Subject: Bench saw for wall and floor tile

Hello,

We supply tool shops whose customers are tilers and keen householders. Many now lay porcelain, which a score-and-snap cutter chips. We want an electric wet tile saw for the bench, with the diamond blade coming up through the table, and expect to sell 20,000 a year.

It must take the 180 mm blades with a 22.2 mm bore that our shops stock; their supplier wants 25 to 35 m/s at the rim. It should cut 30 mm pavers square and mitre 15 mm tile at 45 degrees. The table should be at least 300 x 300 mm. Users should be able to set strip widths up to 180 mm without a tape measure, and get strips parallel within 1 mm over a 300 mm tile.

It carries its own water, at least 1 litre, and must be emptied without lifting the saw. Users change blades on site with simple hand tools.

One person carries it up the stairs, so 15 kg at most. Ready for a square cut, it should fit within 450 x 450 mm and 350 mm high, cord aside. People lean on saws: 80 N anywhere on the level table must neither tip nor bend it.

Supply is 230 V, 50 Hz, often from a small generator, so 1,200 W at most. Cuts last about a minute, with pauses at least as long, for an afternoon. Splashes must not reach the electrics. It must not restart by itself after a power cut, and a 12 mm finger must not reach the blade from under the table, at any mitre setting. EN 62841-1 applies.

We need a factory cost of about 70 euros.

The maker is an ordinary builder of small site machines, with moulding, die casting, machining, presses, welding, painting and plating, and suppliers of motors, belts, pumps, extrusions, castings, rubber and electrical parts.

Regards,
Purchasing, site tools

# The design

## What the blade dictates

A 180 mm blade that cuts 30 mm deep needs its shaft no more than 60 mm below the table top. A rim speed of 25 to 35 m/s means about 2,650 to 3,710 rpm. A two-pole induction motor runs at 2,950 rpm: π × 0.18 × 2,950 / 60 = 27.8 m/s. A four-pole motor would give half of that.

The loads are 80 N on the table's edge, a jammed blade at the motor's stall torque (5.4 Nm / 0.09 m = 60 N at the rim), and a tile pushed sideways against the guide, for which I allow 30 N.

## The main choices

| Question | Chosen | Alternative | Why it loses |
|---|---|---|---|
| Drive | Blade on the motor shaft | Belt to a separate arbor | Adds pulleys, belt and a second pair of bearings in the wet; 70 euros decides against it |
| Mitre | Table tilts | Motor and blade tilt | The motor's tail, 220 mm behind the blade, sinks 220 × sin 45° = 156 mm, with 47 mm free below it. The saw grows by about 100 mm and passes 350 mm |
| Water | Rim dips into a tray | Pump and hose | More cost, and another electrical part in the water |
| Table | Folded 1.5 mm steel | 8 mm cast iron | 360 × 395 × 8 mm weighs 8 kg and takes the saw past 15 kg |
| Guide | Clamped at both ends | Clamped at one end | 0.1 mm of rock in a 50 mm bracket becomes 0.7 mm across the 360 mm table |

## Fitting the motor under the table

The motor's shroud is 101 mm square. Half of that, a 2.8 mm gap, the 1.2 mm roof and the 1.5 mm table add up to 56 mm, so the depth of cut is 90 − 56 = 34 mm.

The blade sits between two 54 mm flanges. A key drives the inner one; friction drives the blade. With 12 Nm on the M12 nut the clamp force is about 12 / (0.2 × 0.012) = 5,000 N. One face then carries 0.15 × 5,000 × 0.024 = 18 Nm, against 5.4 Nm at stall.

## Tilting close to the blade

The table turns on two pivots 14 mm below its top and 2.5 mm from the blade's plane. The slot can then be only 26 mm wide. Its edge is nearest to the rim, 2.4 mm, when the table is level.

A lip along the slot's motor side keeps fingers out. Alone, it would leave a gap of about 15 mm at its front end when the table tilts, so a folded shield, welded under the table, carries it round the corner. The shield stands 7 mm ahead of the slot, where the splash plate's round edge has already dropped clear of it. The lip's lower edge swings out to 22.7 mm from the blade's plane at most, and the splash plate's face lies at 11.2 mm, so the gap between them stays within 11.5 mm as drawn.

A slotted quadrant at each end is clamped by an M6 knob at 47 mm radius. 80 N on the tray-side edge asks for 80 × 134.5 / 47 = 229 N of friction. One knob at 1 Nm clamps with about 830 N and holds 2 × 0.15 × 830 = 250 N on its two faces. With friction guessed, that is too near 229 N to trust one end alone; both knobs must be tight, and then hold about 500 N.

## Water in, tray out

Filled to its weir, the tray wets 15.5 mm of the blade, which clears the tray's floor by 10 mm. The lower guard then reaches 16.5 mm below the weir, so the tray cannot simply slide out. It runs 19 mm down its own 30 degree ramps to the bench, and the weir passes 2.5 mm under the guard. The 22 mm feet make that room.

## A dry room for the motor

One folded sheet forms roof, motor wall and shelf, and its seams are sealed. An O-ring in the motor's face is squeezed from 2 to 1.5 mm; a 2 mm plate backs the thin wall there. The fan draws air through louvres in the rear cover, and it leaves through the floor.

The no-volt switch needs a fresh press after a power cut. Its coil returns through the motor's thermal cut-out, so a trip also drops the switch. The plug contains a 30 mA residual-current device, because a small generator's socket may lack one; it is paid out of the 70 euros.

## Guiding the tile, covering the blade

The fence spans the table and is set to equal readings on two rules. A 1.5 mm riving knife, between the 1.4 mm core and the 2.2 mm rim, follows about 4 mm behind the blade at the closest and carries the hood. Its slot continues up a fin, so the hood's pivot rises to 58 mm and 48 mm passes under the hood.

## Pieces and processes

At 20,000 a year, dies and moulds pay.

| Pieces | Material | Process, and what it asks |
|---|---|---|
| Housing, deck, motor cover | DC01, 1.2 mm | Blank, fold, powder coat; deck spot welded into the housing, so it needs laps |
| Table, slot shield; quadrants | DC01, 1.5; 2 mm | Form die for the table, progressive dies for the rest; weld, powder coat. Corners relieved |
| Splash plate | DC01, 1.2 mm | Compound die, powder coat |
| Fence; clamp plates; motor plate | DC01, 1.5; 3; 2 mm | Blank, fold the fence, zinc plate |
| Knife retainer | S235, 4 mm | Progressive die, tap, zinc plate |
| Riving knife | Stainless 420 | Blank and fold soft, harden to 50 HRC |
| Inner; outer flange | 11SMnPb30; S355 | Turn and broach; press |
| Hood; switch box | ABS; flame-retardant ABS | Injection mould: draft, even walls |
| Lower guard, tray | PP, 2 mm | Injection mould, parted at the rim |
| Knobs | PA6 | Mould over M6 bolts |
| Feet; gasket | EPDM; EPDM foam | Compression mould; steel-rule die |
| Rules; label | PET | Laser; steel-rule die |

Bought: motor, blade, switch, capacitor, fuse holder, gland, cord with residual-current plug, O-ring, sealer, key and fasteners.

## Order of assembly

1. Weld the deck into the housing; coat, seal, fit the feet.
2. Bolt on motor, O-ring and motor plate; fit the knife retainer.
3. Fit the electrics and switch box, then the motor cover.
4. Fit splash plate, key and inner flange; hinge the table, with quadrants, slot shield and rules already on it.
5. Swing in the blade from below; fit outer flange, nut and lower guard.
6. Fit tilt knobs, knife, hood, fence and tray.

## Check against the brief

| Target | Verdict |
|---|---|
| 180 x 22.2 blade, 25 to 35 m/s | Met: 27.8 m/s |
| 30 mm square | Met: 34 mm; the hood must be raised above 23 mm |
| 15 mm at 45° | Met: 17.4 mm at the rim's shallower face; hood raised |
| Table 300 x 300 | Met: 360 x 395; a halved 300 mm tile overhangs the tray side by 13 mm |
| Strips to 180 mm | Met: the rules read to 199 mm |
| Parallel within 1 mm | To be tested |
| 1 litre; emptied without lifting | Met: about 1.2 litres; tray slides out |
| Blade change | Met: tray, two screws, guard, nut and flange come off with screwdriver, spanner and hex key |
| 15 kg | Met: about 13.3 kg |
| 450 x 450 x 350 | Met: 395 x 395 x 307; 332 with the hood at its highest |
| 80 N on the table | To be tested, once the table's bending is worked out; I estimate tipping at 95 to 100 N on the tray-side edge |
| 1,200 W | Met: 1,000 W running; starting from a small generator is to be tested |
| Minute-long cuts | Missed by the sum below; a motor rated for running half the time is to be tested |
| No restart | Met by the no-volt switch |
| 12 mm finger | Missed with the tray out: the guard is open below. The gap along the slot is 11.3 mm level and at most 11.5 mm tilted, which leaves 0.5 mm for folds, welds and pivot play: their tolerances have to be added up, and the lip moved in if they take more; round the knife, a finger is to be tried at every tilt |
| Splashes; EN 62841-1 | To be tested |
| 70 euros | Not costed, and must be before release; direct drive, dipped blade and folded sheet serve it |

What must change:

- The lower guard needs a floor with slots too narrow for a finger, and higher feet to let the weir pass beneath it. A 2 mm floor, 2 mm clear of the rim, asks for 3 mm more foot, but the tray's ramps have only about 1.5 mm of drop to spare; how they grow under the motor has to be worked out. The model below still lacks everything in this list, and its release waits for all of it.
- The motor is short-duty. At 65% efficiency it warms by 350 W / (5.8 kg × 500 J/kgK), about 7 K a minute, so some ten minutes at full load opens the cut-out. With equal pauses that is some 20 minutes, and a fan that stops with the motor hardly stretches them to an afternoon. It must give way to one rated for running half the time (S3 50%), for which 15 − 13.3 = 1.7 kg are left. Whether one keeps within the 101 mm shroud, which sets the depth of cut, has to be worked out with its maker.
- A sideways knock on the hood's nose twists the narrow knife and can push the hood, about 6 mm from the rim, against the blade. The knife must become wider, and the table's slot longer for it; how much has to be worked out.

Weak spots:
- At 45° a tile reaches only about 170 mm downhill before it meets the tray; wider pieces must lie uphill.
- The plated fence will mark the table's coat.
- The table's outer corners load the quadrant welds hardest; the welds still need a sum for 80 N there.
- The grip of the clinched nuts and standoffs, the cover's earth through toothed washers, and the motor's resonance need testing.
- The hood has no interlock. This stays open until it is checked against the standard; if one is required, it must be added.

design.py (build123d, millimetres) builds the pieces and their assembly, and ends with product, the parts list, where each made piece names the folder of its shop programs. Its other words: bodies: what moves as one, the first standing still; joins: how the copies of a body hold; joints: a tree, each at 0 in the pose drawn; after: joints that move first; holds_by: the pair that keeps a setting, or hand, or load; stops: copies that meet at the end of a range; cables: drawn only; order: each copy with the way it comes from, and how far; show: about six seconds of the product at work; comes_out: pulls right out; in_place: wound, tied or threaded where it sits; carries: the load of its use; yearly: how many are made in a year; spec: the ratings, loads, sizes and flows of such a product; turn: leaves its place by turning. Part 1 of 2:

FILE: design.py
"""Benchtop wet tile cutter, 180 mm. x runs along the cut, the motor is at +y and the water tray at -y."""
from math import cos, radians, sin, tan

from build123d import *


# Heights are measured from the table top, y from the blade's plane.
BASE_Z, FOOT_H = -155, 22  # the feet give the tray room to sink under the blade
TOP = FOOT_H - BASE_Z
SIDES = (-1, 1)  # front and back

# Blade and arbor: standard diamond blade 180 x 22.2
BLADE_D, BLADE_BORE, CUT_DEPTH, BLADE_X = 180, 22.2, 34, 43
CORE_T, RIM_T, RIM_W = 1.4, 2.2, 7
AXIS_Z = CUT_DEPTH - BLADE_D / 2
SHAFT_D, SHAFT_END, KEY_W, KEY_L, KEYWAY_TO = 12, 22, 4, 8, 7.8  # DIN 6885 key 4 x 4
FLANGE_D, FLANGE_RING_D, FLANGE_T, FLANGE_RELIEF, FLANGE_CHAMFER = 54, 42, 7, 0.3, 0.5
SPIGOT_D, SPIGOT_H = BLADE_BORE - 0.06, 2
DISH_T, DISH_H, DISH_HOLE = 4, 4, 12.2  # outer flange, for 12 Nm on the nut

# Housing
SHEET = 1.2
WALL_X, WALL_END_Y, WALL_TOE_Y, WALL_KNEE_Z, WALL_SLOPE = 152, 221, -42, -120, 21
INSIDE_X, FLOOR_Z = WALL_X - SHEET, BASE_Z + SHEET
DIVIDER_Y, SHELF_Z, RISER_Y, EAVE, LAP, SEALER_W = 38, -111, 110, 8, 16, 4
LEDGE_X, FLOOR_Y = 114.5, 46  # edges of the floor's cut-out
CATCHES, CATCH_D, CATCH_H = [(side * 121, -35.5) for side in SIDES], 5, 1.5  # dimples that keep the tray in
FOOT_D, FOOT_TIP_D, FOOT_NECK, FOOT_BORE, FOOT_BORE_H = 20, 13, 6, 7, 14
FEET = [(side * 125, y) for side in SIDES for y in (-6, 190)]
COVER_SCREW_Y, COVER_SCREW_Z = 212, -76
STANDOFF_D, CLINCH_HOLE = 7.1, 8.7  # seats of M4 and M5 clinch standoffs and of M6 clinch nuts
LOUVRE_L, LOUVRE_W, LOUVRE_H, LOUVRE_PITCH = 84, 10, 6.5, 13
INLETS = [Pos(BLADE_X, AXIS_Z) * at for at in GridLocations(0, LOUVRE_PITCH, 1, 6)]  # in the cover, over the fan
OUTLETS = [Pos(0, 165, BASE_Z) * at for at in GridLocations(LOUVRE_L + 8, LOUVRE_PITCH, 2, 5)]  # in the floor
COVER_GAP, COVER_DEPTH, COVER_TRAVEL = 0.3, 18, 1.5  # slots in the housing take up the motor's length
COVER_X = INSIDE_X - COVER_GAP
CLEAR = {4: 4.5, 5: 5.5, 6: 6.6}  # ISO 273 clearance holes

# Table and tilt
TABLE_T, TABLE_R, TABLE_X, TABLE_Y, SKIRT_H, SKIRT_CHAMFER = 1.5, 2, 180, (-137, 258), 17, 8
SLOT_X, SLOT_Y, SIDE_SKIRT_X = (-42, 145), (-3.5, 22.5), 173
SHIELD_X = -49  # far enough ahead of the slot to pass the splash plate and the lower guard
PIVOT_Y, PIVOT_Z, PIVOT_HOLE, EAR_R, BUSH_D, BUSH_L = -2.5, -14, 6.2, 10, 8, 3
TILT, ARC_R, ARC_W, STUD_ANGLE, ARC_SPARE = 45, 47, 6.6, 15, 2
STUD_Y, STUD_Z = PIVOT_Y + ARC_R * sin(radians(STUD_ANGLE)), PIVOT_Z - ARC_R * cos(radians(STUD_ANGLE))
QUADRANT_T, QUADRANT_R, QUADRANT_Y, QUADRANT_X = 2, 59, (-42, 25), WALL_X + 0.5
RULE_T, RULE_W, RULE_X, RULE_Y, RULE_CM = 0.5, 14, 158, (-124, 201), (12, 20)
RULE_ZERO = RIM_T / 2  # each side counts from its own face of the rim
RULE_STARTS = (-RULE_ZERO - 10 * RULE_CM[0], RULE_ZERO)
RECESS_W, RECESS_L, RECESS_R, RECESS_H = RULE_W + 0.6, RULE_Y[1] - RULE_Y[0] + 0.6, 0.8, RULE_T + 0.1  # under the rules
TICK_X, TICK_W, TICK_DEPTH, TICK_L = RULE_W / 2 - 0.5, 0.15, 0.3, {10: 8, 5: 5.5, 1: 3.5}

# Fence
FENCE_T, FENCE_Y, FENCE_W, FENCE_H, FENCE_PLAY = 1.5, 127, 25, 12.5, 0.3
FENCE_X = TABLE_X + FENCE_PLAY + FENCE_T
TAB_W, TAB_NECK_Z, TAB_SHOULDER_Z, TAB_END_Z = 50, -3, -15, -32.5
BEAD_Z, BEAD_L, BEAD_W, BEAD_H = -7.5, 9, 4, 1
TONGUE_W, TONGUE_L, TONGUE_Z = 30, 7.3, -36
CLAMP_Z, CLAMP_T, CLAMP_W, CLAMP_UP = -23, 3, 36, 18.5  # plate
CLAMP_DOWN = CLAMP_Z - TONGUE_Z - FENCE_T - FENCE_PLAY
HEELS, HEEL_D, HEEL_H = [(-10, -6), (10, -6)], 4, TABLE_T + FENCE_PLAY

# Knobs, moulded over ISO 4017 M6 bolts
STAR_D, STAR_H, STAR_NECK_D, STAR_NECK_H, STAR_LOBES, STAR_BOLT, STAR_BOLT_Z = 30, 17, 13, 6.5, 6, 20, 9
WING_D, WING_H, WING_SPAN, WING_T, WING_BOLT, WING_BOLT_Z, WING_POSE = 14, 14, 23, 4, 20, 6.5, 20
FLUTE_R, FLUTE_AT, WASHER_T, WAVE_T = 7, 20.3, 1.6, 0.5

# Riving knife and hood
KNIFE_T, KNIFE_X, KNIFE_W, KNIFE_SLOT_Z, KNIFE_SLOT_W = 1.5, 132, 20, 2.5, 6.5
FIN_L, FIN_W, FIN_ANGLE = 52, 16, 30  # the knife and its slot go on over the blade, inside the hood
FIN_WAY = Vector(-cos(radians(FIN_ANGLE)), sin(radians(FIN_ANGLE)))
HOOD_SET = 2
SHOE_Z, SHOE_X, SHOE_Y, NECK_X = -22, -28, (12.5, 23.5), -2  # the knife's bent shoe
SHOE_SCREWS, SHOE_TRAVEL = [(x, sum(SHOE_Y) / 2) for x in (-21, 4)], 2
RETAINER_T, RETAINER_X, RETAINER_END_Z = 4, (SHOE_X, 14), -52
RETAINER_STUDS = [(x, -41) for x, _ in SHOE_SCREWS]
RIB_PITCH, ROOF_SLOT_X, ROOF_SLOT_W = 9, -66, 3  # the slot passes the fin at every height of the hood
THUMB_NUT_D, THUMB_NUT_H = 16, 5
HOOD_Z, HOOD_POSE, HOOD_HALF, HOOD_CHEEK, HOOD_WALL, HOOD_NOSE_R = 32, 9, 9, 8.9, 2, 35
HOOD_TOP = [(22, 4), (-54, 28.5), (-232, 54), (-238, 60.5)]
HOOD_EDGE = [(-241, 57), (-194, -10), (21.5, -10)]
HOOD_DIMPLES, HOOD_ARROW, PIVOT_SCREW_HOLE = [(-204, 23), (-125, 34)], (-146, 15.5), 5.3

# Lower guard, splash plate and tray
GUARD_Y, GUARD_R, GUARD_DEPTH, GUARD_UP, GUARD_DOWN, GUARD_WALL = 10, 98, 38, 46, 91, 2
GUARD_LIP, GUARD_NOTCH, GUARD_NOTCH_DEPTH = 18, (74, 26), 14  # the knife passes through the notch
GUARD_EARS, GUARD_EAR_T, STANDOFF_L = [(-96, -44), (96, -44)], 2.5, DIVIDER_Y - GUARD_Y
GUARD_SCREW_L, CAPTIVE_T = 12, 1 + WAVE_T  # the guard's screws carry a plain and a wave washer
PLATE_SCREWS, PLATE_UP, PLATE_HOLE = [(-66, -20), (66, -20)], 53, 24
TRAY_Z, TRAY_H, TRAY_W, TRAY_RIM, TRAY_DRAFT, TRAY_WALL = -158, 44, 272, (10, 7.5), 10, 2
TRAY_Y = (-126.5, 99)  # it reaches in under the motor, so that its weight lies over the ledges
TRAY_DROP, SEAT_H, SEAT_L, RAMP_ANGLE, RUNNER_X = TOP + TRAY_Z, FLOOR_Z - TRAY_Z, 14, 30, LEDGE_X - 2.5
WEIR_H, WEIR_W = TOP + AXIS_Z - GUARD_DOWN - 2.5, (84, 136)  # on the bench, it passes 2.5 under the guard

# Motor and electrics
MOTOR_D, MOTOR_PCD, MOTOR_PLATE_T, SHAFT_HOLE = 100, 80, 2, 20
MOTOR_BOLTS = PolarLocations(MOTOR_PCD / 2, 4, start_angle=45).locations
MOTOR_Y, JOURNAL_D, JOURNAL_L = DIVIDER_Y + SHEET, 17, 40
MOTOR_L, SHROUD_L, TAIL_SCREWS = WALL_END_Y - SHEET - MOTOR_Y, 30, GridLocations(88, 88, 2, 2).locations
SEAL_BORE, SEAL_CORD, GROOVE_W, GROOVE_H = 90, 2, 2.7, 1.5  # O-ring round the shaft's and the bolts' holes
MOTOR_TABS, MOTOR_TAB_X = [40, 50, 60, 70, 80, 90], -83  # neutral, live, cut-out, two for the capacitor, earth
BOX_Y, BOX_Z, BOX_L, BOX_W, BOX_H, BOX_WALL, BOX_SCREWS = 97, -58, 84, 47, 20.5, 2, [(-35.5, 0), (35.5, 0)]
BOX_PANEL, WELL_D, WELL_FLOOR, SWITCH_CUTOUT = 0.5, 8.6, 2.5, (46, 22)
GASKET_T, GASKET_GAP, GASKET_WINDOW, COLLAR_D = 2, 1.4, (56, 37), 7  # the box's collars squeeze the foam by 30%
BUTTON_X, BUTTON_SIZE, BEZEL_H, STROKE = 12, (19, 16), 7, 1.5
SWITCH_DEPTH, SWITCH_TABS = 30, [(-15, 6), (-15, -6), (15, 6), (15, -6), (0, 0)]  # two in, two out, coil A1
LABEL_Y, LABEL_Z, LABEL_SIZE = 113, -123, (78, 44, 0.2)
CAPACITOR_Y, EARTH_Y, GLAND_Y, SERVICE_Z, FUSE_Z, CAPACITOR_L = 135, 135, 175, -128, -92, 70  # in the back wall
CORD_D, GLAND_D, GLAND_L, GLAND_H, GLAND_NUT_H = 9.5, 20, 9, 29, 6  # cord H07RN-F 3G1 in a gland M20 x 1.5
PLUG_AT = (270, 300, 18)
RCD_W, RCD_L, PLUG_TAIL = 60, 45, 12  # the plug's body holds a residual-current device

UP = (Align.CENTER, Align.CENTER, Align.MIN)
DOWN = (Align.CENTER, Align.CENTER, Align.MAX)


def folded(points, t, r=None):
    """Section of sheet t thick, folded square along the outer face of its first fold, with inside radius r (t if left out)."""
    outer, r = [Vector(p) for p in points], r or t
    legs = [(b - a).normalized() for a, b in zip(outer, outer[1:])]
    inward = [legs[0].cross(legs[1]).cross(leg) * t for leg in legs]
    inner = [p + a + b for p, a, b in zip(outer, [Vector(), *inward], [*inward, Vector()])]
    with BuildSketch() as section:
        Polygon(*outer, *inner[::-1], align=None)
        for before, after, *corners in zip(inward, legs[1:], outer[1:], inner[1:]):
            for corner, radius in zip(corners, (r + t, r) if before.dot(after) > 0 else (r, r + t)):
                fillet(section.vertices().sort_by_distance(corner)[0], radius)
    return section.sketch


def channel(half, web, tip, t, r=None):
    """U section: the web's outer face lies at web, the legs' outer faces at +-half and their ends at tip."""
    return folded([(-half, tip), (-half, web), (half, web), (half, tip)], t, r)


def emboss(length, width, height, r=None):
    """A bead with flanks of 45 degrees, standing on z = 0; its flat top has corners of radius r, or round ends."""
    with BuildPart() as bead:
        with BuildSketch():
            if r:
                RectangleRounded(length + 2 * height, width + 2 * height, r + height)
            else:
                SlotOverall(length + 2 * height, width + 2 * height)
        extrude(amount=height, taper=45)
    return bead.part


def louvre():
    """A hood that stands on z = 0 and opens toward -y."""
    with BuildPart() as hood:
        with BuildSketch(Plane.YZ):
            Polygon((-LOUVRE_W / 2, 0), (LOUVRE_W / 2, 0), (-LOUVRE_W / 2, LOUVRE_H), align=None)
        extrude(amount=LOUVRE_L / 2, both=True)
        with BuildSketch(Plane.XZ):
            Trapezoid(LOUVRE_L, LOUVRE_H, 45, align=(Align.CENTER, Align.MIN))
        extrude(amount=LOUVRE_W, both=True, mode=Mode.INTERSECT)
    return hood.part


def press_out(form, places):
    """Raises a hollow form in the sheet that is being built; each place lies on the face that it stands on."""
    add([at * form for at in places])
    add([at * Pos(Z=-SHEET) * form for at in places], mode=Mode.SUBTRACT)


def catch(more=0):
    r, height = CATCH_D / 2 + 0.4 * more, CATCH_H + more
    with BuildPart() as dimple:
        Cone(r + height, r, height, align=UP)
    return dimple.part


def wall_face(side, x=WALL_X):
    """Plane across the cut at the front (-1) or back (1), facing outward."""
    return Plane((side * x, 0, 0), x_dir=(0, side, 0), z_dir=(side, 0, 0))


def make_housing():
    """Floor with the front and back walls; under the tray the floor is only two ledges, which carry it."""
    top = -TABLE_T - RECESS_H - 0.5
    neck_y = PIVOT_Y - EAR_R
    neck_z = WALL_KNEE_Z + (neck_y - WALL_TOE_Y) / tan(radians(WALL_SLOPE))
    with BuildPart() as housing:
        with BuildSketch(Plane.XZ):
            add(channel(WALL_X, BASE_Z, top, SHEET))
        extrude(amount=WALL_END_Y, both=True)
        with BuildSketch(Plane.YZ) as side:
            Polygon((WALL_TOE_Y, BASE_Z), (WALL_END_Y, BASE_Z), (WALL_END_Y, top), (neck_y, top), (neck_y, neck_z),
                    (WALL_TOE_Y, WALL_KNEE_Z), align=None)
            fillet([v for v in side.vertices() if v.X < 0 and v.Y > BASE_Z], EAR_R)
            fillet(side.vertices().group_by(Axis.X)[-1].sort_by(Axis.Y)[-1], 2)
        extrude(amount=WALL_X, both=True, mode=Mode.INTERSECT)
        with BuildSketch(Plane.XY.offset(BASE_Z)):
            with Locations((0, FLOOR_Y)):
                RectangleRounded(2 * LEDGE_X, 120, 2, align=(Align.CENTER, Align.MAX))
            with Locations(*FEET):
                Circle(FOOT_NECK / 2)
            with Locations((BLADE_X, COVER_SCREW_Y)):  # the cover's third screw
                SlotCenterToCenter(COVER_TRAVEL, CLEAR[4], rotation=90)
        extrude(amount=SHEET, mode=Mode.SUBTRACT)
        press_out(catch(), [Pos(x, y, FLOOR_Z) for x, y in CATCHES])
        press_out(louvre(), [at * Rot(X=180) for at in OUTLETS])
        with BuildSketch(Plane.YZ):  # both walls: pivot, clinch nut, cover screw
            for y, z, d in ((PIVOT_Y, PIVOT_Z, PIVOT_HOLE), (STUD_Y, STUD_Z, CLINCH_HOLE)):
                with Locations((y, z)):
                    Circle(d / 2)
            with Locations((COVER_SCREW_Y, COVER_SCREW_Z)):
                SlotCenterToCenter(COVER_TRAVEL, CLEAR[4])
        extrude(amount=WALL_X, both=True, mode=Mode.SUBTRACT)
        with BuildSketch(Plane.YZ):  # back wall: capacitor, earth stud, gland, fuse holder
            for y, z, d in ((CAPACITOR_Y, SERVICE_Z, 8.5), (EARTH_Y, FUSE_Z, CLEAR[5]), (GLAND_Y, SERVICE_Z, GLAND_D + 0.5),
                            (GLAND_Y, FUSE_Z, 12.5)):
                with Locations((y, z)):
                    Circle(d / 2)
        extrude(amount=WALL_X, mode=Mode.SUBTRACT)
        with BuildSketch(Plane.YZ), Locations((BOX_Y, BOX_Z)):  # front wall: switch window and standoffs
            RectangleRounded(SWITCH_CUTOUT[0] + 6, SWITCH_CUTOUT[1] + 6, 3)
            with Locations(*BOX_SCREWS):
                Circle(STANDOFF_D / 2)
        extrude(amount=-WALL_X, mode=Mode.SUBTRACT)
    return housing.part


def make_deck():
    """Roof with an eave, and the motor's wall, folded close above and below the motor; laps for spot welds"""
    top = -TABLE_T
    with BuildPart() as deck:
        with BuildSketch(Plane.YZ):
            add(folded([(WALL_END_Y + EAVE, top), (DIVIDER_Y, top), (DIVIDER_Y, SHELF_Z), (RISER_Y, SHELF_Z), (RISER_Y, FLOOR_Z),
                        (RISER_Y + LAP, FLOOR_Z)], SHEET))
        extrude(amount=INSIDE_X - 2 * SHEET, both=True)
        with BuildSketch(Plane.XZ.offset(-WALL_END_Y)):
            add(channel(INSIDE_X, top, top - LAP, SHEET))
        extrude(amount=WALL_END_Y - DIVIDER_Y - 3 * SHEET)
        with BuildSketch(Plane.XY.offset(SHELF_Z + 3 * SHEET)):
            add(channel(INSIDE_X, DIVIDER_Y, DIVIDER_Y + LAP, SHEET))
        extrude(amount=top - SHELF_Z - 6 * SHEET)
        with BuildSketch(Plane.YZ), Locations((DIVIDER_Y + 2 * SHEET, top - 2 * SHEET)):  # the laps meet in a mitre
            Rectangle(2 * LAP, 1, rotation=-45, align=(Align.MIN, Align.CENTER))
        extrude(amount=INSIDE_X, both=True, mode=Mode.SUBTRACT)
        with Locations(Plane.XZ * Pos(KNIFE_X, 0, -DIVIDER_Y)), Locations(*RETAINER_STUDS):
            Hole(2.5, 2)
        with Locations(Plane.XZ * Pos(BLADE_X, AXIS_Z, -DIVIDER_Y)):
            Hole(SHAFT_HOLE / 2, 2)
            with Locations(MOTOR_BOLTS):
                Hole(CLEAR[6] / 2, 2)
            with Locations(*GUARD_EARS, *PLATE_SCREWS):
                Hole(STANDOFF_D / 2, 2)
    return deck.part


def make_motor_cover():
    """Flanged all round to fit the housing; it carries the motor's tail. Its outer face is on z = 0"""
    top, bottom, lap_end = -TABLE_T - SHEET - COVER_GAP, FLOOR_Z + COVER_GAP, -TABLE_T - LAP - 1
    with BuildPart() as cover:
        with BuildSketch(Plane.YZ), Locations(((top + bottom) / 2, 0)):
            add(channel((top - bottom) / 2, 0, COVER_DEPTH, SHEET))
        extrude(amount=COVER_X - 3 * SHEET, both=True)
        with BuildSketch(Plane.XZ.offset(-lap_end)):
            add(channel(COVER_X, 0, COVER_DEPTH, SHEET))
        extrude(amount=lap_end - bottom - 3 * SHEET)
        fillet(cover.edges().filter_by(lambda e: e.length < 2 * SHEET).group_by(Axis.Z)[-1], 2)
        with Locations((0, lap_end + SHEET)):  # beside the deck's laps the panel itself closes the room
            Box(2 * (COVER_X - SHEET), top - lap_end - 4 * SHEET, SHEET, align=(Align.CENTER, Align.MIN, Align.MIN))
        press_out(louvre(), [at * Rot(Y=180) for at in INLETS])
        with Locations((BLADE_X, AXIS_Z)), Locations(TAIL_SCREWS):
            Hole(CLEAR[4] / 2)
        with Locations(Plane.YZ * Pos(COVER_SCREW_Z, WALL_END_Y - COVER_SCREW_Y)):
            Hole(STANDOFF_D / 2)
        with Locations(Plane.XZ * Pos(BLADE_X, WALL_END_Y - COVER_SCREW_Y, -bottom)):
            Hole(STANDOFF_D / 2, 2)
    return cover.part


def recesses(z):
    """The rules lie sunk, so that a tile slides over them"""
    return [Pos(side * RULE_X, sum(RULE_Y) / 2, z) * Rot(X=180) * emboss(RECESS_W, RECESS_L, RECESS_H, RECESS_R) for side in SIDES]


def make_table():
    """Top with four turned-down edges; the slot is wide on the motor side, where the blade passes when tilted."""
    relief, middle, half_y = 2 * TABLE_T + TABLE_R, sum(TABLE_Y) / 2, (TABLE_Y[1] - TABLE_Y[0]) / 2
    with BuildPart() as table:
        with BuildSketch(Plane.XZ.offset(-middle)):
            add(channel(TABLE_X, 0, -SKIRT_H, TABLE_T, TABLE_R))
        extrude(amount=half_y - relief, both=True)
        with BuildSketch(Plane.YZ), Locations((middle, 0)):
            add(channel(half_y, 0, -SKIRT_H, TABLE_T, TABLE_R))
        extrude(amount=SIDE_SKIRT_X, both=True)
        chamfer([e for e in table.edges().group_by(Axis.Z)[0] if e.length < 2 * TABLE_T], SKIRT_CHAMFER)
        with BuildSketch(), Locations((SLOT_X[0], SLOT_Y[0])):
            RectangleRounded(SLOT_X[1] - SLOT_X[0], SLOT_Y[1] + relief - SLOT_Y[0], 0.7, align=(Align.MIN, Align.MIN))
        extrude(amount=-TABLE_T, mode=Mode.SUBTRACT)
        with BuildSketch(Plane.YZ.offset(SLOT_X[0] + TABLE_T)):  # this lip keeps fingers from the blade when tilted
            add(folded([(SLOT_Y[1] + relief, 0), (SLOT_Y[1], 0), (SLOT_Y[1], -SKIRT_H)], TABLE_T, TABLE_R))
        extrude(amount=SLOT_X[1] - SLOT_X[0] - 2 * TABLE_T)
        add(recesses(-TABLE_T))
        add(recesses(0), mode=Mode.SUBTRACT)
    return table.part

def make_quadrant(side):
    """Slotted tilt bracket about its pivot."""
    top = -TABLE_T - RECESS_H - PIVOT_Z
    with BuildPart() as quadrant:
        with BuildSketch(Plane.XZ):
            add(folded([(0, -QUADRANT_R - 1), (0, top), (side * (LAP - 1), top)], QUADRANT_T, 1.5))
        extrude(amount=QUADRANT_R, both=True)
        with BuildSketch(Plane.YZ) as outline:
            Circle(QUADRANT_R)
            with Locations((QUADRANT_Y[0], top)):
                Rectangle(QUADRANT_Y[1] - QUADRANT_Y[0], 2 * QUADRANT_R, align=(Align.MIN, Align.MAX), mode=Mode.INTERSECT)
            fillet([v for v in outline.vertices() if v.Y < 0], 8)
            Circle((BUSH_D + 0.3) / 2, mode=Mode.SUBTRACT)
            with BuildLine(mode=Mode.PRIVATE):
                arc = CenterArc((0, 0), ARC_R, STUD_ANGLE + ARC_SPARE - 90, -TILT - ARC_SPARE)
            SlotArc(arc, ARC_W, mode=Mode.SUBTRACT)
        extrude(amount=2 * LAP, both=True, mode=Mode.INTERSECT)
        fillet(quadrant.edges().filter_by(Axis.Z).group_by(Axis.X)[0 if side < 0 else -1], 2)
    return quadrant.part


def make_front_quadrant():
    return make_quadrant(-1)


def make_back_quadrant():
    return make_quadrant(1)


def make_slot_shield():
    """Welded under the table, it carries the slot's lip round the front end."""
    with BuildPart() as shield:
        with BuildSketch(Plane.XZ.offset(TABLE_T - SLOT_Y[1])):
            add(folded([(SHIELD_X - LAP, -TABLE_T), (SHIELD_X, -TABLE_T), (SHIELD_X, -SKIRT_H)], TABLE_T))
        extrude(amount=SLOT_Y[1] - TABLE_T - SLOT_Y[0])
        with BuildSketch(Plane.XY.offset(-SKIRT_H)):
            x, y = SHIELD_X - TABLE_T, SLOT_Y[1] + TABLE_T
            add(folded([(x, SLOT_Y[0]), (x, y), (SLOT_X[0] + 1, y)], TABLE_T))
        extrude(amount=SKIRT_H - 3 * TABLE_T)
    return shield.part


def tick_length(mm):
    return next(length for step, length in TICK_L.items() if mm % step == 0)


def make_rule():
    """Self-adhesive millimetre rule with two zeros, a kerf apart. The ticks are engraved, not printed"""
    with BuildPart() as rule:
        with Locations((0, sum(RULE_Y) / 2)):
            Box(RULE_W, RULE_Y[1] - RULE_Y[0], RULE_T, align=UP)
        with BuildSketch(Plane.XY.offset(RULE_T)):
            for mm in range(10):
                with Locations((TICK_X - tick_length(mm) / 2, mm)):
                    Rectangle(tick_length(mm), TICK_W)
        centimetre = extrude(amount=-TICK_DEPTH, mode=Mode.PRIVATE)
        with Locations((TICK_X - tick_length(0) / 2, -RULE_ZERO, RULE_T)):
            Box(tick_length(0), TICK_W, TICK_DEPTH, align=DOWN, mode=Mode.SUBTRACT)
        with Locations([(0, start + 10 * n) for start, count in zip(RULE_STARTS, RULE_CM) for n in range(count)]):
            add(centimetre, mode=Mode.SUBTRACT, clean=False)
    return rule.part

def make_fence():
    """One stamping: a channel whose ends turn down over the table's edges; their tongues keep the clamp plates upright."""
    top, neck = FENCE_H, FENCE_W / 2 - 2 * FENCE_T
    with BuildPart() as fence:
        with BuildSketch(Plane.XZ):
            x, tip = FENCE_X, FENCE_X - TONGUE_L
            add(folded([(-tip, TONGUE_Z), (-x, TONGUE_Z), (-x, top), (x, top), (x, TONGUE_Z), (tip, TONGUE_Z)], FENCE_T))
        extrude(amount=TAB_W / 2, both=True)
        with BuildSketch(Plane.YZ) as tab:
            Polygon((0, top), (0, TONGUE_Z), (TONGUE_W / 2, TONGUE_Z), (TONGUE_W / 2, TAB_END_Z), (TAB_W / 2, TAB_END_Z),
                    (TAB_W / 2, TAB_SHOULDER_Z), (FENCE_W / 2, TAB_NECK_Z), (FENCE_W / 2, top - 4), (neck, top - 4), (neck, top), align=None)
            mirror(about=Plane.YZ)
            fillet([v for v in tab.vertices() if v.Y < 0 and abs(v.X) != TONGUE_W / 2], 1.5)
            with Locations((0, CLAMP_Z)):
                Circle(CLEAR[6] / 2, mode=Mode.SUBTRACT)
        extrude(amount=FENCE_X, both=True, mode=Mode.INTERSECT)
        with BuildSketch(Plane.YZ):
            add(channel(FENCE_W / 2, top, 0, FENCE_T))
        extrude(amount=FENCE_X - 2 * FENCE_T - 1, both=True)
        for side in SIDES:
            for depth, mode in ((0, Mode.ADD), (FENCE_T, Mode.SUBTRACT)):
                add(wall_face(side, FENCE_X - depth) * Pos(0, BEAD_Z) * Rot(Z=90) * emboss(BEAD_L, BEAD_W, BEAD_H), mode=mode)
    return fence.part


def make_clamp_plate():
    """Carries a clinch nut. Its upper end pinches the table's edge, two half-sheared heels bear on the fence"""
    with BuildPart() as plate:
        with BuildSketch(), Locations((0, (CLAMP_UP - CLAMP_DOWN) / 2)):
            RectangleRounded(CLAMP_W, CLAMP_UP + CLAMP_DOWN, 2)
        extrude(amount=CLAMP_T)
        for z, mode in ((CLAMP_T, Mode.ADD), (0, Mode.SUBTRACT)):
            with Locations([(x, y, z) for x, y in HEELS]):
                Cylinder(HEEL_D / 2, HEEL_H, align=UP, mode=mode)
        Hole(CLINCH_HOLE / 2)
    return plate.part


def star(inset, height):
    """Drafted, fluted body of the tilt knob, or with an inset the pocket in it."""
    r, flute = STAR_D / 2 - inset, FLUTE_R + inset
    with BuildPart() as body:
        with Locations((0, 0, STAR_NECK_H)):
            Cone(r, r - 0.3, height, align=UP)
            with PolarLocations(FLUTE_AT, STAR_LOBES):
                Cone(flute, flute + 0.3, height, align=UP, mode=Mode.SUBTRACT)
    return body.part


def star_pocket():
    return star(2.2, STAR_H - STAR_NECK_H - 2.5)


def make_tilt_knob():
    """Lobed grip, cored from behind."""
    hub = 8
    with BuildPart() as knob:
        add(star(0, STAR_H - STAR_NECK_H))
        fillet([e for e in knob.edges() if abs((e @ 0).Z - (e @ 1).Z) > 5], 4)
        fillet(knob.faces().sort_by(Axis.Z)[-1].edges(), 2.5)
        add(star_pocket(), mode=Mode.SUBTRACT)
        with BuildSketch(Plane.XZ):
            Polygon((0, 0), (STAR_NECK_D / 2, 0), (STAR_NECK_D / 2 + 0.3, STAR_NECK_H), (hub - 0.2, STAR_BOLT_Z - 1),
                    (hub, STAR_H - 2), (0, STAR_H - 2), align=None)
        revolve(axis=Axis.Z)
        with Locations((0, 0, STAR_H)):
            Cone(6.5, 7.2, 1, align=DOWN, mode=Mode.SUBTRACT)
        add(Pos(Z=STAR_BOLT_Z) * make_bolt(STAR_BOLT), mode=Mode.SUBTRACT)
    return knob.part


def make_fence_knob():
    """Thumb knob: a hub with two wings."""
    with BuildPart() as knob:
        with BuildSketch() as plan:
            Circle(WING_D / 2)
            Rectangle(WING_SPAN, WING_T)
            fillet(plan.vertices(), 1.5)
        extrude(amount=WING_H)
        draft(knob.faces().filter_by(Plane.XY, reverse=True), Plane.XY, 1)
        fillet(knob.faces().sort_by(Axis.Z)[-1].edges(), 0.8)
        add(Pos(Z=WING_BOLT_Z) * make_bolt(WING_BOLT), mode=Mode.SUBTRACT)
    return knob.part


def make_riving_knife():
    """Thicker than the blade's core, thinner than its rim. The hood's screw runs in its slot; those in its shoe set it in line."""
    t, half, pivot = KNIFE_T, KNIFE_W / 2, Vector(0, HOOD_Z)
    across, tip = FIN_WAY.rotate(Axis.Z, -90) * FIN_W / 2, pivot + FIN_WAY * (FIN_L + FIN_W / 2)
    knee = (FIN_W / 2 - half * FIN_WAY.Y) / -FIN_WAY.X
    with BuildPart() as knife:
        with BuildSketch(Plane.YZ):
            add(folded([(-t / 2, HOOD_Z + FIN_L), (-t / 2, SHOE_Z), (SHOE_Y[1], SHOE_Z)], t, 2.5))
        extrude(amount=2 * FIN_L, both=True)
        with BuildSketch(Plane.XZ) as outline:
            Polygon((NECK_X, SHOE_Z), (half, SHOE_Z), (half, HOOD_Z + knee), tip + across, tip - across, (-half, HOOD_Z - knee),
                    (-half, -5), (NECK_X, SHOE_Z + 7), align=None)
            fillet([v for v in outline.vertices() if v.Y > SHOE_Z], 6)
            SlotCenterPoint((0, (HOOD_Z + KNIFE_SLOT_Z) / 2), pivot, KNIFE_SLOT_W, mode=Mode.SUBTRACT)
            SlotCenterPoint(pivot + FIN_WAY * FIN_L / 2, pivot, CLEAR[5], mode=Mode.SUBTRACT)
        extrude(amount=SHOE_Y[1], both=True, mode=Mode.INTERSECT)
        with Locations((SHOE_X, SHOE_Y[0], SHOE_Z)):
            Box(NECK_X - SHOE_X, SHOE_Y[1] - SHOE_Y[0], t, align=Align.MIN)
        fillet([e for e in knife.edges().filter_by(Axis.Z) if e.center().Y >= SHOE_Y[0]], 1)
        with BuildSketch(Plane.XY.offset(SHOE_Z)), Locations(*SHOE_SCREWS):
            SlotCenterToCenter(SHOE_TRAVEL, CLEAR[4], rotation=90)
        extrude(amount=t, mode=Mode.SUBTRACT)
    return knife.part


def make_knife_retainer():
    """Angle on two studs of the dividing wall, tapped M4 for the knife and notched round the splash plate"""
    with BuildPart() as retainer:
        with BuildSketch(Plane.YZ.offset(RETAINER_X[0])):
            add(folded([(4, SHOE_Z), (DIVIDER_Y, SHOE_Z), (DIVIDER_Y, RETAINER_END_Z)], RETAINER_T))
        extrude(amount=RETAINER_X[1] - RETAINER_X[0])
        with Locations((NECK_X, SHOE_Y[0], SHOE_Z)):
            Box(-SHOE_X, SHOE_Y[0], RETAINER_T, align=Align.MAX, mode=Mode.SUBTRACT)
        fillet([e for e in retainer.edges().filter_by(Axis.Z) if e.center().Y <= SHOE_Y[0]], 3)
        fillet(retainer.edges().filter_by(Axis.Y).group_by(Axis.Z)[0], 3)
        with Locations([(x, y, SHOE_Z) for x, y in SHOE_SCREWS]):
            Hole(2)
        with Locations(Plane.XZ), Locations(*RETAINER_STUDS):
            Hole(CLEAR[5] / 2, DIVIDER_Y + 1)
    return retainer.part


def hood_wedge(inset):
    """Cross-section of the hood as a long prism, drafted from its lower edge."""
    low, lean = HOOD_EDGE[-1][1], 72 * tan(radians(0.75))
    half = HOOD_HALF - inset
    with BuildPart() as wedge:
        with BuildSketch(Plane.YZ):
            Polygon((-half, low), (half, low), (half - lean, low + 72), (lean - half, low + 72), align=None)
        extrude(amount=260, both=True)
    return wedge.part


def hood_room():
    """The room under the hood, open at the nose, below and behind, with a slot in the roof that clears the knife."""
    (tail_x, tail_z), *roof = [(x, z - HOOD_WALL - 0.1) for x, z in HOOD_TOP[:-1]]
    (nose_x, nose_z), (_, low), _ = HOOD_EDGE
    with BuildPart() as room:
        with BuildSketch(Plane.XZ):
            Polygon((tail_x + 3, low), (tail_x + 3, tail_z - 1), *roof, (nose_x - 2, nose_z + 1), (nose_x - 2, low), align=None)
        extrude(amount=HOOD_HALF, both=True)
        add(hood_wedge(HOOD_WALL), mode=Mode.INTERSECT)
        fillet([e for e in room.faces().filter_by(lambda f: f.normal_at().Z > 0.9).edges() if e.length > 16], 0.6)
        with Locations((ROOF_SLOT_X, 0, low)):
            Box(tail_x + 3 - ROOF_SLOT_X, ROOF_SLOT_W, 42, align=(Align.MIN, Align.CENTER, Align.MIN))
    return room.part


def hood_side():
    with BuildSketch() as side:
        Polygon(*HOOD_TOP, *HOOD_EDGE, align=None)
        fillet(side.vertices().group_by(Axis.Y)[0].sort_by(Axis.X)[0], HOOD_NOSE_R)
    return side.sketch


def make_hood():
    """Upper guard about its pivot; ribs inside bear on the riving knife. Swung back, it lies on the table's edge."""
    with BuildPart() as hood:
        with BuildSketch(Plane.XZ):
            add(hood_side())
        extrude(amount=HOOD_HALF, both=True)
        add(hood_wedge(0), mode=Mode.INTERSECT)
        roof = hood.faces().filter_by(lambda f: f.normal_at().Z > 0.9)
        fillet([e for e in roof.edges() if e.length > 50], 1.5)
        with BuildPart(mode=Mode.SUBTRACT):
            add(hood_room())
            with BuildSketch(Plane.XZ), GridLocations(RIB_PITCH, 0, 2, 1), Locations((0, -6)):  # ribs
                Polygon((-0.6, 0), (0.6, 0), (0.8, 20), (-0.8, 20), align=None)
            ribs = extrude(amount=HOOD_HALF, both=True, mode=Mode.PRIVATE)
            add(ribs - hood_wedge(HOOD_HALF - KNIFE_T / 2 - 0.3), mode=Mode.SUBTRACT)
        with BuildSketch(Plane.XZ):
            Circle(PIVOT_SCREW_HOLE / 2)
        extrude(amount=HOOD_HALF, both=True, mode=Mode.SUBTRACT)
        with BuildSketch(Plane.XZ):  # sunk marks
            with Locations(*HOOD_DIMPLES):
                Circle(2.5)
            with Locations(HOOD_ARROW):
                Polygon((-15, 0), (-8, -3), (-8, -1.5), (11, -1.5), (11, 1.5), (-8, 1.5), (-8, 3), align=None)
        marks = extrude(amount=HOOD_HALF, mode=Mode.PRIVATE)
        add(marks - hood_wedge(0.4), mode=Mode.SUBTRACT)
    return hood.part


def guard_shell(inset):
    """Outer body of the lower guard, or with an inset the room in it."""
    r, depth, past = GUARD_R - inset, GUARD_DEPTH - inset, 5 * inset
    shoulder = GUARD_UP - (GUARD_DEPTH - GUARD_LIP) - 0.4 * inset
    lip = GUARD_DEPTH - GUARD_LIP - 1 + past
    with BuildPart() as body:
        Cone(r, r - depth * tan(radians(2)), depth, align=UP)
        fillet(body.edges().group_by(Axis.Z)[-1], 4 - inset)
        with BuildSketch(Plane.YZ):
            Polygon((-GUARD_DOWN - past, 0), (GUARD_UP + past, 0), (shoulder + lip, depth - lip), (shoulder, depth),
                    (2 - GUARD_DOWN - past, depth), align=None)
        extrude(amount=GUARD_R, both=True, mode=Mode.INTERSECT)
    return body.part


def guard_ears():
    with BuildSketch() as ears:
        for x, y in GUARD_EARS:
            SlotCenterPoint((0.85 * x, 0.85 * y), (x, y), 16)
    return ears.sketch


def make_lower_guard():
    """Shell over the blade's outer face, open below to let the water in"""
    with BuildPart() as guard:
        add(guard_shell(0))
        extrude(guard_ears(), amount=GUARD_EAR_T)
        add(guard_shell(GUARD_WALL), mode=Mode.SUBTRACT)
        with Locations(GUARD_NOTCH):
            Box(GUARD_R, GUARD_R, GUARD_NOTCH_DEPTH, align=Align.MIN, mode=Mode.SUBTRACT)
        with Locations(*GUARD_EARS):
            Hole(CLEAR[5] / 2)
    return guard.part


def make_splash_plate():
    """Closes the lower guard behind the blade, up to the table; it has two screws of its own"""
    with BuildPart() as plate:
        with BuildSketch() as outline:
            Circle(GUARD_R)
            with Locations((0, (PLATE_UP - GUARD_DOWN) / 2)):
                Rectangle(2 * GUARD_R, PLATE_UP + GUARD_DOWN, mode=Mode.INTERSECT)
            add(guard_ears())
            with Locations((KNIFE_X + NECK_X - BLADE_X - 2, GUARD_NOTCH[1])):
                Rectangle(GUARD_R, GUARD_R, align=Align.MIN, mode=Mode.SUBTRACT)
            fillet([v for v in outline.vertices() if v.Y > 1], 2)
            Circle(PLATE_HOLE / 2, mode=Mode.SUBTRACT)
            with Locations(*GUARD_EARS, *PLATE_SCREWS):
                Circle(CLEAR[5] / 2, mode=Mode.SUBTRACT)
        extrude(amount=SHEET)
    return plate.part


def make_motor_plate():
    """Backs the wall under the motor's bolts and seal"""
    with BuildPart() as plate:
        with BuildSketch():
            RectangleRounded(MOTOR_D, MOTOR_D, 5)
        extrude(amount=MOTOR_PLATE_T)
        Hole(SHAFT_HOLE / 2)
        with Locations(MOTOR_BOLTS):
            Hole(CLEAR[6] / 2)
    return plate.part


def make_inner_flange():
    """Keyed to the shaft; the spigot centres the blade's 22.2 bore, and only the outer ring bears"""
    r, s, b, c = FLANGE_D / 2, SPIGOT_D / 2, SHAFT_D / 2, FLANGE_CHAMFER
    with BuildPart() as flange:
        with BuildSketch(Plane.XZ) as half:
            Polygon((b, -FLANGE_T), (r, -FLANGE_T), (r, 0), (FLANGE_RING_D / 2, 0), (s, -FLANGE_RELIEF), (s, SPIGOT_H),
                    (b, SPIGOT_H), align=None)
            chamfer([v for v in half.vertices() if v.X > r - 1 or (v.X > b and v.Y > 0)], c)
        revolve(axis=Axis.Z)
        Box(KEYWAY_TO, KEY_W, 3 * FLANGE_T, align=(Align.MIN, Align.CENTER, Align.CENTER), mode=Mode.SUBTRACT)
    return flange.part


def make_outer_flange():
    """Pressed dish whose ring faces that of the inner flange"""
    with BuildPart() as flange:
        Cylinder(FLANGE_D / 2, DISH_T, align=UP)
        for z, mode in ((DISH_T, Mode.ADD), (0, Mode.SUBTRACT)):
            with Locations((0, 0, z)):
                Cone(FLANGE_RING_D / 2, FLANGE_RING_D / 2 - DISH_H, DISH_H, align=UP, mode=mode)
        Hole(DISH_HOLE / 2)
    return flange.part


def runner(edge_y, inset):
    """What the tray's underside gives up to a sheet whose edge is at edge_y: a seat, and behind it a ramp."""
    rise = TRAY_DROP + 4
    ramp_y = edge_y + SEAT_L
    with BuildSketch() as side:
        Polygon((edge_y - 5, -5), (2 * RISER_Y, -5), (2 * RISER_Y, SEAT_H + rise), (ramp_y + rise / tan(radians(RAMP_ANGLE)), SEAT_H + rise),
                (ramp_y, SEAT_H), (edge_y - 1, SEAT_H), align=None)
        if inset:
            offset(amount=inset)
    return side.sketch


def tray_tub(inset):
    """Outer body of the tray, or with an inset the room in it."""
    with BuildPart() as tub:
        with BuildSketch(Plane.XY.offset(TRAY_H)), Locations((0, sum(TRAY_Y) / 2)):
            RectangleRounded(TRAY_W - 2 * inset, TRAY_Y[1] - TRAY_Y[0] - 2 * inset, 12 - inset)
        extrude(amount=inset - TRAY_H, taper=TRAY_DRAFT)
        fillet(tub.edges().group_by(Axis.Z)[0], 3.5 - inset)
        extrude(Plane.YZ * runner(FLOOR_Y, inset), amount=TRAY_W, both=True, mode=Mode.SUBTRACT)
        with BuildPart(mode=Mode.SUBTRACT):  # along each side, for the ledges and the feet under them
            extrude(Plane.YZ * runner(WALL_TOE_Y, inset), amount=TRAY_W, both=True)
            with BuildSketch(Plane.XZ):
                x = RUNNER_X - inset
                Polygon((-x, -10), (x, -10), (x + 2, TRAY_H), (-x - 2, TRAY_H), align=None)
            extrude(amount=TRAY_W, both=True, mode=Mode.SUBTRACT)
        add([Pos(x, y, SEAT_H) * catch(0.3 + inset) for x, y in CATCHES], mode=Mode.SUBTRACT)
    return tub.part


def weir():
    with BuildPart() as notch:
        with BuildSketch(Plane.XZ.offset(-TRAY_Y[1])), Locations((BLADE_X, 0)):
            Polygon((-WEIR_W[0] / 2, WEIR_H), (WEIR_W[0] / 2, WEIR_H), (WEIR_W[1] / 2, TRAY_H), (-WEIR_W[1] / 2, TRAY_H), align=None)
        extrude(amount=TRAY_RIM[1] + 2, both=True)
    return notch.part


def make_water_tray():
    """Rests on the ledges. Pulled, it runs down its ramps to the bench and its weir passes under the blade; pushed, it climbs back.
    Filled to the weir, it wets 15 of the blade's rim."""
    with BuildPart() as tray:
        add(tray_tub(0))
        with BuildSketch(Plane.XY.offset(TRAY_H)), Locations((0, sum(TRAY_Y) / 2)):
            RectangleRounded(TRAY_W + 2 * TRAY_RIM[0], TRAY_Y[1] - TRAY_Y[0] + 2 * TRAY_RIM[1], 6)
        extrude(amount=-TRAY_WALL)
        add([tray_tub(TRAY_WALL), weir()], mode=Mode.SUBTRACT)
    return tray.part


def make_switch_box():
    """Carries the switch; its two screws sit at the bottom of wells and clamp on collars."""
    with BuildPart() as box:
        with BuildSketch():
            RectangleRounded(BOX_L, BOX_W, 3)
        extrude(amount=BOX_H - BOX_PANEL, taper=1)
        with BuildSketch(Plane.XY.offset(BOX_H - BOX_PANEL)):
            RectangleRounded(BOX_L - 5, BOX_W - 5, 2)
        extrude(amount=BOX_PANEL)
        with BuildPart(mode=Mode.SUBTRACT) as room:
            with BuildSketch() as plan:
                Rectangle(BOX_L - 2 * BOX_WALL, BOX_W - 2 * BOX_WALL)
                for x, y in BOX_SCREWS:
                    SlotCenterPoint((1.2 * x, y), (x, y), WELL_D + 3.2, mode=Mode.SUBTRACT)
                fillet([v for v in plan.vertices() if abs(v.X) > BOX_L / 2 - 3], 1.5)
            extrude(amount=BOX_H - BOX_PANEL - BOX_WALL, taper=1)
            fillet(room.faces().sort_by(Axis.Z)[-1].edges(), 0.8)
        Box(*SWITCH_CUTOUT, 2 * BOX_H, mode=Mode.SUBTRACT)
        with Locations(*BOX_SCREWS):
            Cylinder(COLLAR_D / 2, GASKET_GAP, align=DOWN)
            Hole(CLEAR[4] / 2)
            with Locations((0, 0, WELL_FLOOR)):
                Cone(WELL_D / 2, WELL_D / 2 + 0.3, BOX_H - WELL_FLOOR, align=UP, mode=Mode.SUBTRACT)
    return box.part

def make_box_gasket():
    """Closed-cell foam between switch box and wall, at its free thickness"""
    with BuildPart() as gasket:
        with BuildSketch():
            RectangleRounded(BOX_L, BOX_W, 3)
            RectangleRounded(*GASKET_WINDOW, 3, mode=Mode.SUBTRACT)
            with Locations(*BOX_SCREWS):
                Circle(COLLAR_D / 2, mode=Mode.SUBTRACT)
        extrude(amount=GASKET_T)
    return gasket.part


def make_foot():
    """Hollow, for the rod that pops its button through the floor"""
    neck, top = FOOT_NECK / 2, FOOT_H + SHEET
    with BuildPart() as foot:
        with BuildSketch(Plane.XZ):
            Polygon((0, FOOT_BORE_H), (FOOT_BORE / 2 - 0.5, FOOT_BORE_H), (FOOT_BORE / 2, 0), (FOOT_TIP_D / 2, 0), (FOOT_D / 2, FOOT_H),
                    (neck, FOOT_H), (neck, top), (neck + 0.7, top), (neck + 0.7, top + 0.5), (neck - 0.5, top + 2.5), (0, top + 2.5),
                    align=None)
        revolve(axis=Axis.Z)
    return foot.part


def make_label():
    with BuildPart() as label:
        with BuildSketch():
            RectangleRounded(*LABEL_SIZE[:2], 1)
        extrude(amount=LABEL_SIZE[2])
    return label.part


# Bought parts

def make_ring(outside, bore, height):
    with BuildPart() as ring:
        Cylinder(outside / 2, height, align=UP)
        Hole(bore / 2)
    return ring.part


def make_nut(d, across, height, collar=0):
    with BuildPart() as nut:
        with BuildSketch():
            RegularPolygon(across / 2, 6, major_radius=False)
        extrude(amount=height)
        if collar:
            Cylinder(0.45 * across, height + collar, align=UP)
        Hole(d / 2)
    return nut.part


def make_bolt(length):
    """ISO 4017 M6."""
    with BuildPart() as bolt:
        with BuildSketch():
            RegularPolygon(5, 6, major_radius=False)
        extrude(amount=4)
        Cylinder(3, length, align=DOWN)
    return bolt.part


def make_screw(d, length):
    """ISO 7045 pan head."""
    head, height = {4: (8, 3.1), 5: (9.5, 3.7)}[d]
    with BuildPart() as screw:
        Cylinder(head / 2, height, align=UP)
        fillet(screw.edges().group_by(Axis.Z)[-1], 0.6 * height)
        Cylinder(d / 2, length, align=DOWN)
        with Locations((0, 0, height)), PolarLocations(0, 2, angular_range=180):
            Box(d, d / 5, height / 2, align=DOWN, mode=Mode.SUBTRACT)
    return screw.part


def make_guard_screw():
    """DIN 6900 screw and washer assembly M5, bearing on z = 0. Its washers are captive, so none is lost at a blade change."""
    with BuildPart() as screw:
        Cylinder(5, CAPTIVE_T, align=UP)
        with Locations((0, 0, CAPTIVE_T)):
            add(make_screw(5, GUARD_SCREW_L))
    return screw.part


def make_clinch_nut():
    with BuildPart() as nut:
        Cylinder(5.5, 4, align=UP)
        Cylinder(CLINCH_HOLE / 2, 0.9, align=DOWN)
        Hole(3)
    return nut.part


def make_clinch_stud():
    with BuildPart() as stud:
        Cylinder(2.5, 15, align=UP)
    return stud.part


def make_standoff():
    """Blind, so that no water passes through it."""
    with BuildPart() as standoff:
        Cylinder(STANDOFF_D / 2, STANDOFF_L, align=UP)
        with Locations((0, 0, STANDOFF_L)):
            Hole(2.5, 10)
    return standoff.part


def make_thumb_nut():
    with BuildPart() as nut:
        Cylinder(5, THUMB_NUT_H, align=UP)
        with Locations((0, 0, THUMB_NUT_H)):
            Cylinder(THUMB_NUT_D / 2, THUMB_NUT_H - 1, align=DOWN)
        Hole(2.5)
    return nut.part

def make_sealer():
    """A bead on the deck's wet side: along the roof, down each wall and across the floor. It fills the gaps and corner reliefs"""
    wet, dry, top = SEALER_W - SHEET, 3 * SHEET, -TABLE_T - SHEET
    with BuildPart() as bead:
        with BuildSketch(Plane.YZ):
            Polygon((DIVIDER_Y - wet, top), (DIVIDER_Y - wet, SHELF_Z - wet), (RISER_Y - wet, SHELF_Z - wet), (RISER_Y - wet, FLOOR_Z),
                    (RISER_Y + SHEET, FLOOR_Z), (RISER_Y + SHEET, SHELF_Z + SHEET), (DIVIDER_Y + SHEET, SHELF_Z + SHEET),
                    (DIVIDER_Y + SHEET, top - dry), (DIVIDER_Y + dry, top - dry), (DIVIDER_Y + dry, top), align=None)
        extrude(amount=INSIDE_X, both=True)
        with Locations((0, 0, FLOOR_Z + SEALER_W)):
            Box(2 * (INSIDE_X - SEALER_W), 2 * WALL_END_Y, TOP, align=UP, mode=Mode.SUBTRACT)
        with Locations([(side * (INSIDE_X - SHEET / 2), DIVIDER_Y, top) for side in SIDES]):  # wiped into the roof's seams
            Box(SHEET, WALL_END_Y - DIVIDER_Y, SHEET, align=(Align.CENTER, Align.MIN, Align.MAX))
        add([make_deck(), make_housing()], mode=Mode.SUBTRACT)
    return bead.part


def make_motor_seal():
    with BuildPart() as seal:
        Torus((SEAL_BORE + SEAL_CORD) / 2, SEAL_CORD / 2)
    return seal.part


def make_motor():
    """Face on z = 0, body below, terminal box toward the switch. The fan's shroud lies against the cover's louvres."""
    with BuildPart() as motor:
        Cylinder(MOTOR_D / 2, MOTOR_L - SHROUD_L, align=DOWN)
        with BuildSketch(Plane.XY.offset(-MOTOR_L)):
            RectangleRounded(MOTOR_D + 1, MOTOR_D + 1, 6)
        extrude(amount=SHROUD_L)
        with Locations((-MOTOR_D / 2, 0, -sum(MOTOR_TABS) / len(MOTOR_TABS))):
            Box(50, 44, 60)
        with Locations([(MOTOR_TAB_X + 8, 0, -z) for z in MOTOR_TABS]):
            Box(16, 6.3, 0.8)
        with Locations((0, 0, -MOTOR_L)):
            Box(LOUVRE_L, LOUVRE_L - 8, 8, mode=Mode.SUBTRACT)
            with PolarLocations(25, 12):  # fan grille
                Box(22, 5, 14, mode=Mode.SUBTRACT)
            with Locations(TAIL_SCREWS):
                Cylinder(2, 10, align=UP, mode=Mode.SUBTRACT)
        add(Pos(Z=-GROOVE_H) * make_ring(SEAL_BORE + SEAL_CORD + GROOVE_W, SEAL_BORE + SEAL_CORD - GROOVE_W, GROOVE_H), mode=Mode.SUBTRACT)
        Hole(JOURNAL_D / 2, JOURNAL_L)
        with Locations(MOTOR_BOLTS):
            Hole(3, 15)
    return motor.part


def make_motor_shaft():
    """z = 0 is the blade's plane; the inner flange bears on the shoulder. A 5 mm key in its end holds it for a blade change."""
    shoulder = -CORE_T / 2 - FLANGE_T
    with BuildPart() as shaft:
        with Locations((0, 0, shoulder)):
            Cylinder(JOURNAL_D / 2, MOTOR_Y + shoulder + JOURNAL_L, align=DOWN)
            Cylinder(SHAFT_D / 2 - 0.015, SHAFT_END - shoulder, align=UP)
        with Locations((0, 0, SHAFT_END)):
            Cylinder(SHAFT_D / 2, SHAFT_END - SPIGOT_H, align=DOWN)
        with BuildSketch(Plane.XY.offset(SHAFT_END)):
            RegularPolygon(2.5, 6, major_radius=False)
        extrude(amount=-7, mode=Mode.SUBTRACT)
        add(make_key(), mode=Mode.SUBTRACT)
    return shaft.part


def make_key():
    with BuildPart() as key:
        with BuildSketch(Plane.YZ.offset(SHAFT_D / 2 - 2.5)), Locations((0, (SPIGOT_H - FLANGE_T - CORE_T) / 2)):
            SlotOverall(KEY_L, KEY_W, rotation=90)
        extrude(amount=KEY_W)
    return key.part


def make_switch():
    """No-volt switch; its bezel bears on z = 0, and barbs hold it behind the panel."""
    length, width = SWITCH_CUTOUT[0] - 0.3, SWITCH_CUTOUT[1] - 0.3
    with BuildPart() as switch:
        with BuildSketch():
            RectangleRounded(length + 6, width + 6, 2)
        extrude(amount=BEZEL_H, taper=5)
        Box(length, width, SWITCH_DEPTH, align=DOWN)
        with Locations((0, 0, -BOX_WALL - BOX_PANEL)):
            Box(10, width + 1.2, 3, align=DOWN)
        with Locations((0, 0, -SWITCH_DEPTH)), Locations(*SWITCH_TABS):
            Box(6.3, 0.8, 8, align=DOWN)
        with Locations((0, 0, 1)), GridLocations(2 * BUTTON_X, 0, 2, 1):
            Box(BUTTON_SIZE[0] + 0.4, BUTTON_SIZE[1] + 0.4, BEZEL_H, align=UP, mode=Mode.SUBTRACT)
    return switch.part


def make_button(height):
    with BuildPart() as button:
        Box(*BUTTON_SIZE, height, align=UP)
        fillet(button.edges().group_by(Axis.Z)[-1], 1)
    return button.part


def make_capacitor():
    with BuildPart() as capacitor:
        Cylinder(17.5, CAPACITOR_L, align=DOWN)
        Cylinder(4, 10, align=UP)
        with Locations((0, 0, -CAPACITOR_L)), GridLocations(12, 0, 2, 1):
            Box(0.8, 6.3, 8, align=DOWN)
    return capacitor.part


def make_fuse_holder():
    """Its flange bears on z = 0; the cap outside takes a 5 x 20 fuse."""
    with BuildPart() as holder:
        Cylinder(8, 2.5, align=UP)
        Cylinder(6.5, 11, align=UP)
        Cylinder(6, 10, align=DOWN)
        Cylinder(5, 26, align=DOWN)
        with Locations((0, 0, -26)), GridLocations(6, 0, 2, 1):
            Box(0.5, 4.8, 7, align=DOWN)
    return holder.part


def make_gland():
    """Closed on the cord; its hexagon bears on z = 0."""
    with BuildPart() as gland:
        add(make_nut(CORD_D, 24, 4))
        Cylinder(GLAND_D / 2, GLAND_L, align=DOWN)
        Cylinder(9.5, 6.5, align=UP)
        with Locations((0, 0, GLAND_H)):
            Cylinder(13, GLAND_H - 6.5, align=DOWN)
        fillet(gland.edges().group_by(Axis.Z)[-1], 3)
        Hole(CORD_D / 2)
    return gland.part


def make_ring_terminal():
    with BuildPart() as terminal:
        Cylinder(5, 0.8, align=UP)
        with Locations((10, 0)):
            Box(14, 4, 0.8, align=UP)
        Hole(2.65)
    return terminal.part


def make_plug():
    """CEE 7/7 earthed plug with a residual-current device."""
    with BuildPart() as plug:
        Cylinder(PLUG_AT[2], 18, align=UP)
        Box(2 * PLUG_AT[2], RCD_W, RCD_L, align=DOWN)
        with Locations((0, 0, -RCD_L)):
            Cone(6, 10, PLUG_TAIL, align=DOWN)
        with Locations((0, 0, 18)), GridLocations(19, 0, 2, 1):
            Cylinder(2.4, 19, align=UP)
    return plug.part


# Places
DATUM = Pos(Z=TOP)
ARBOR = DATUM * Pos(BLADE_X, 0, AXIS_Z) * Rot(X=90)
HOOD_PIVOT = DATUM * Pos(KNIFE_X + HOOD_SET * FIN_WAY.X, 0, HOOD_Z + HOOD_SET * FIN_WAY.Y)


def on_end(side, x, y, z):
    """A place on the front (-1) or back (1), with its z outward."""
    return DATUM * Pos(0, y, z) * wall_face(side, x).location


MOTOR_SEATS = [ARBOR * at * Pos(Z=MOTOR_PLATE_T - DIVIDER_Y) for at in MOTOR_BOLTS]
KNIFE = DATUM * Pos(KNIFE_X, 0)
SHOE_SEATS = [KNIFE * Pos(x, y, SHOE_Z + KNIFE_T) for x, y in SHOE_SCREWS]
RETAINER_SEATS = [KNIFE * Pos(x, DIVIDER_Y - RETAINER_T, z) * Rot(X=90) for x, z in RETAINER_STUDS]
COVER_SEATS = [*(on_end(side, WALL_X, COVER_SCREW_Y, COVER_SCREW_Z) for side in SIDES),
               DATUM * Pos(BLADE_X, COVER_SCREW_Y, BASE_Z) * Rot(X=180)]
TAIL_SEATS = [ARBOR * at * Pos(Z=-WALL_END_Y) * Rot(X=180) for at in TAIL_SCREWS]
FUSE = on_end(1, WALL_X, GLAND_Y, FUSE_Z)
BOX = on_end(-1, WALL_X + GASKET_GAP, BOX_Y, BOX_Z)
SWITCH = BOX * Pos(Z=BOX_H)
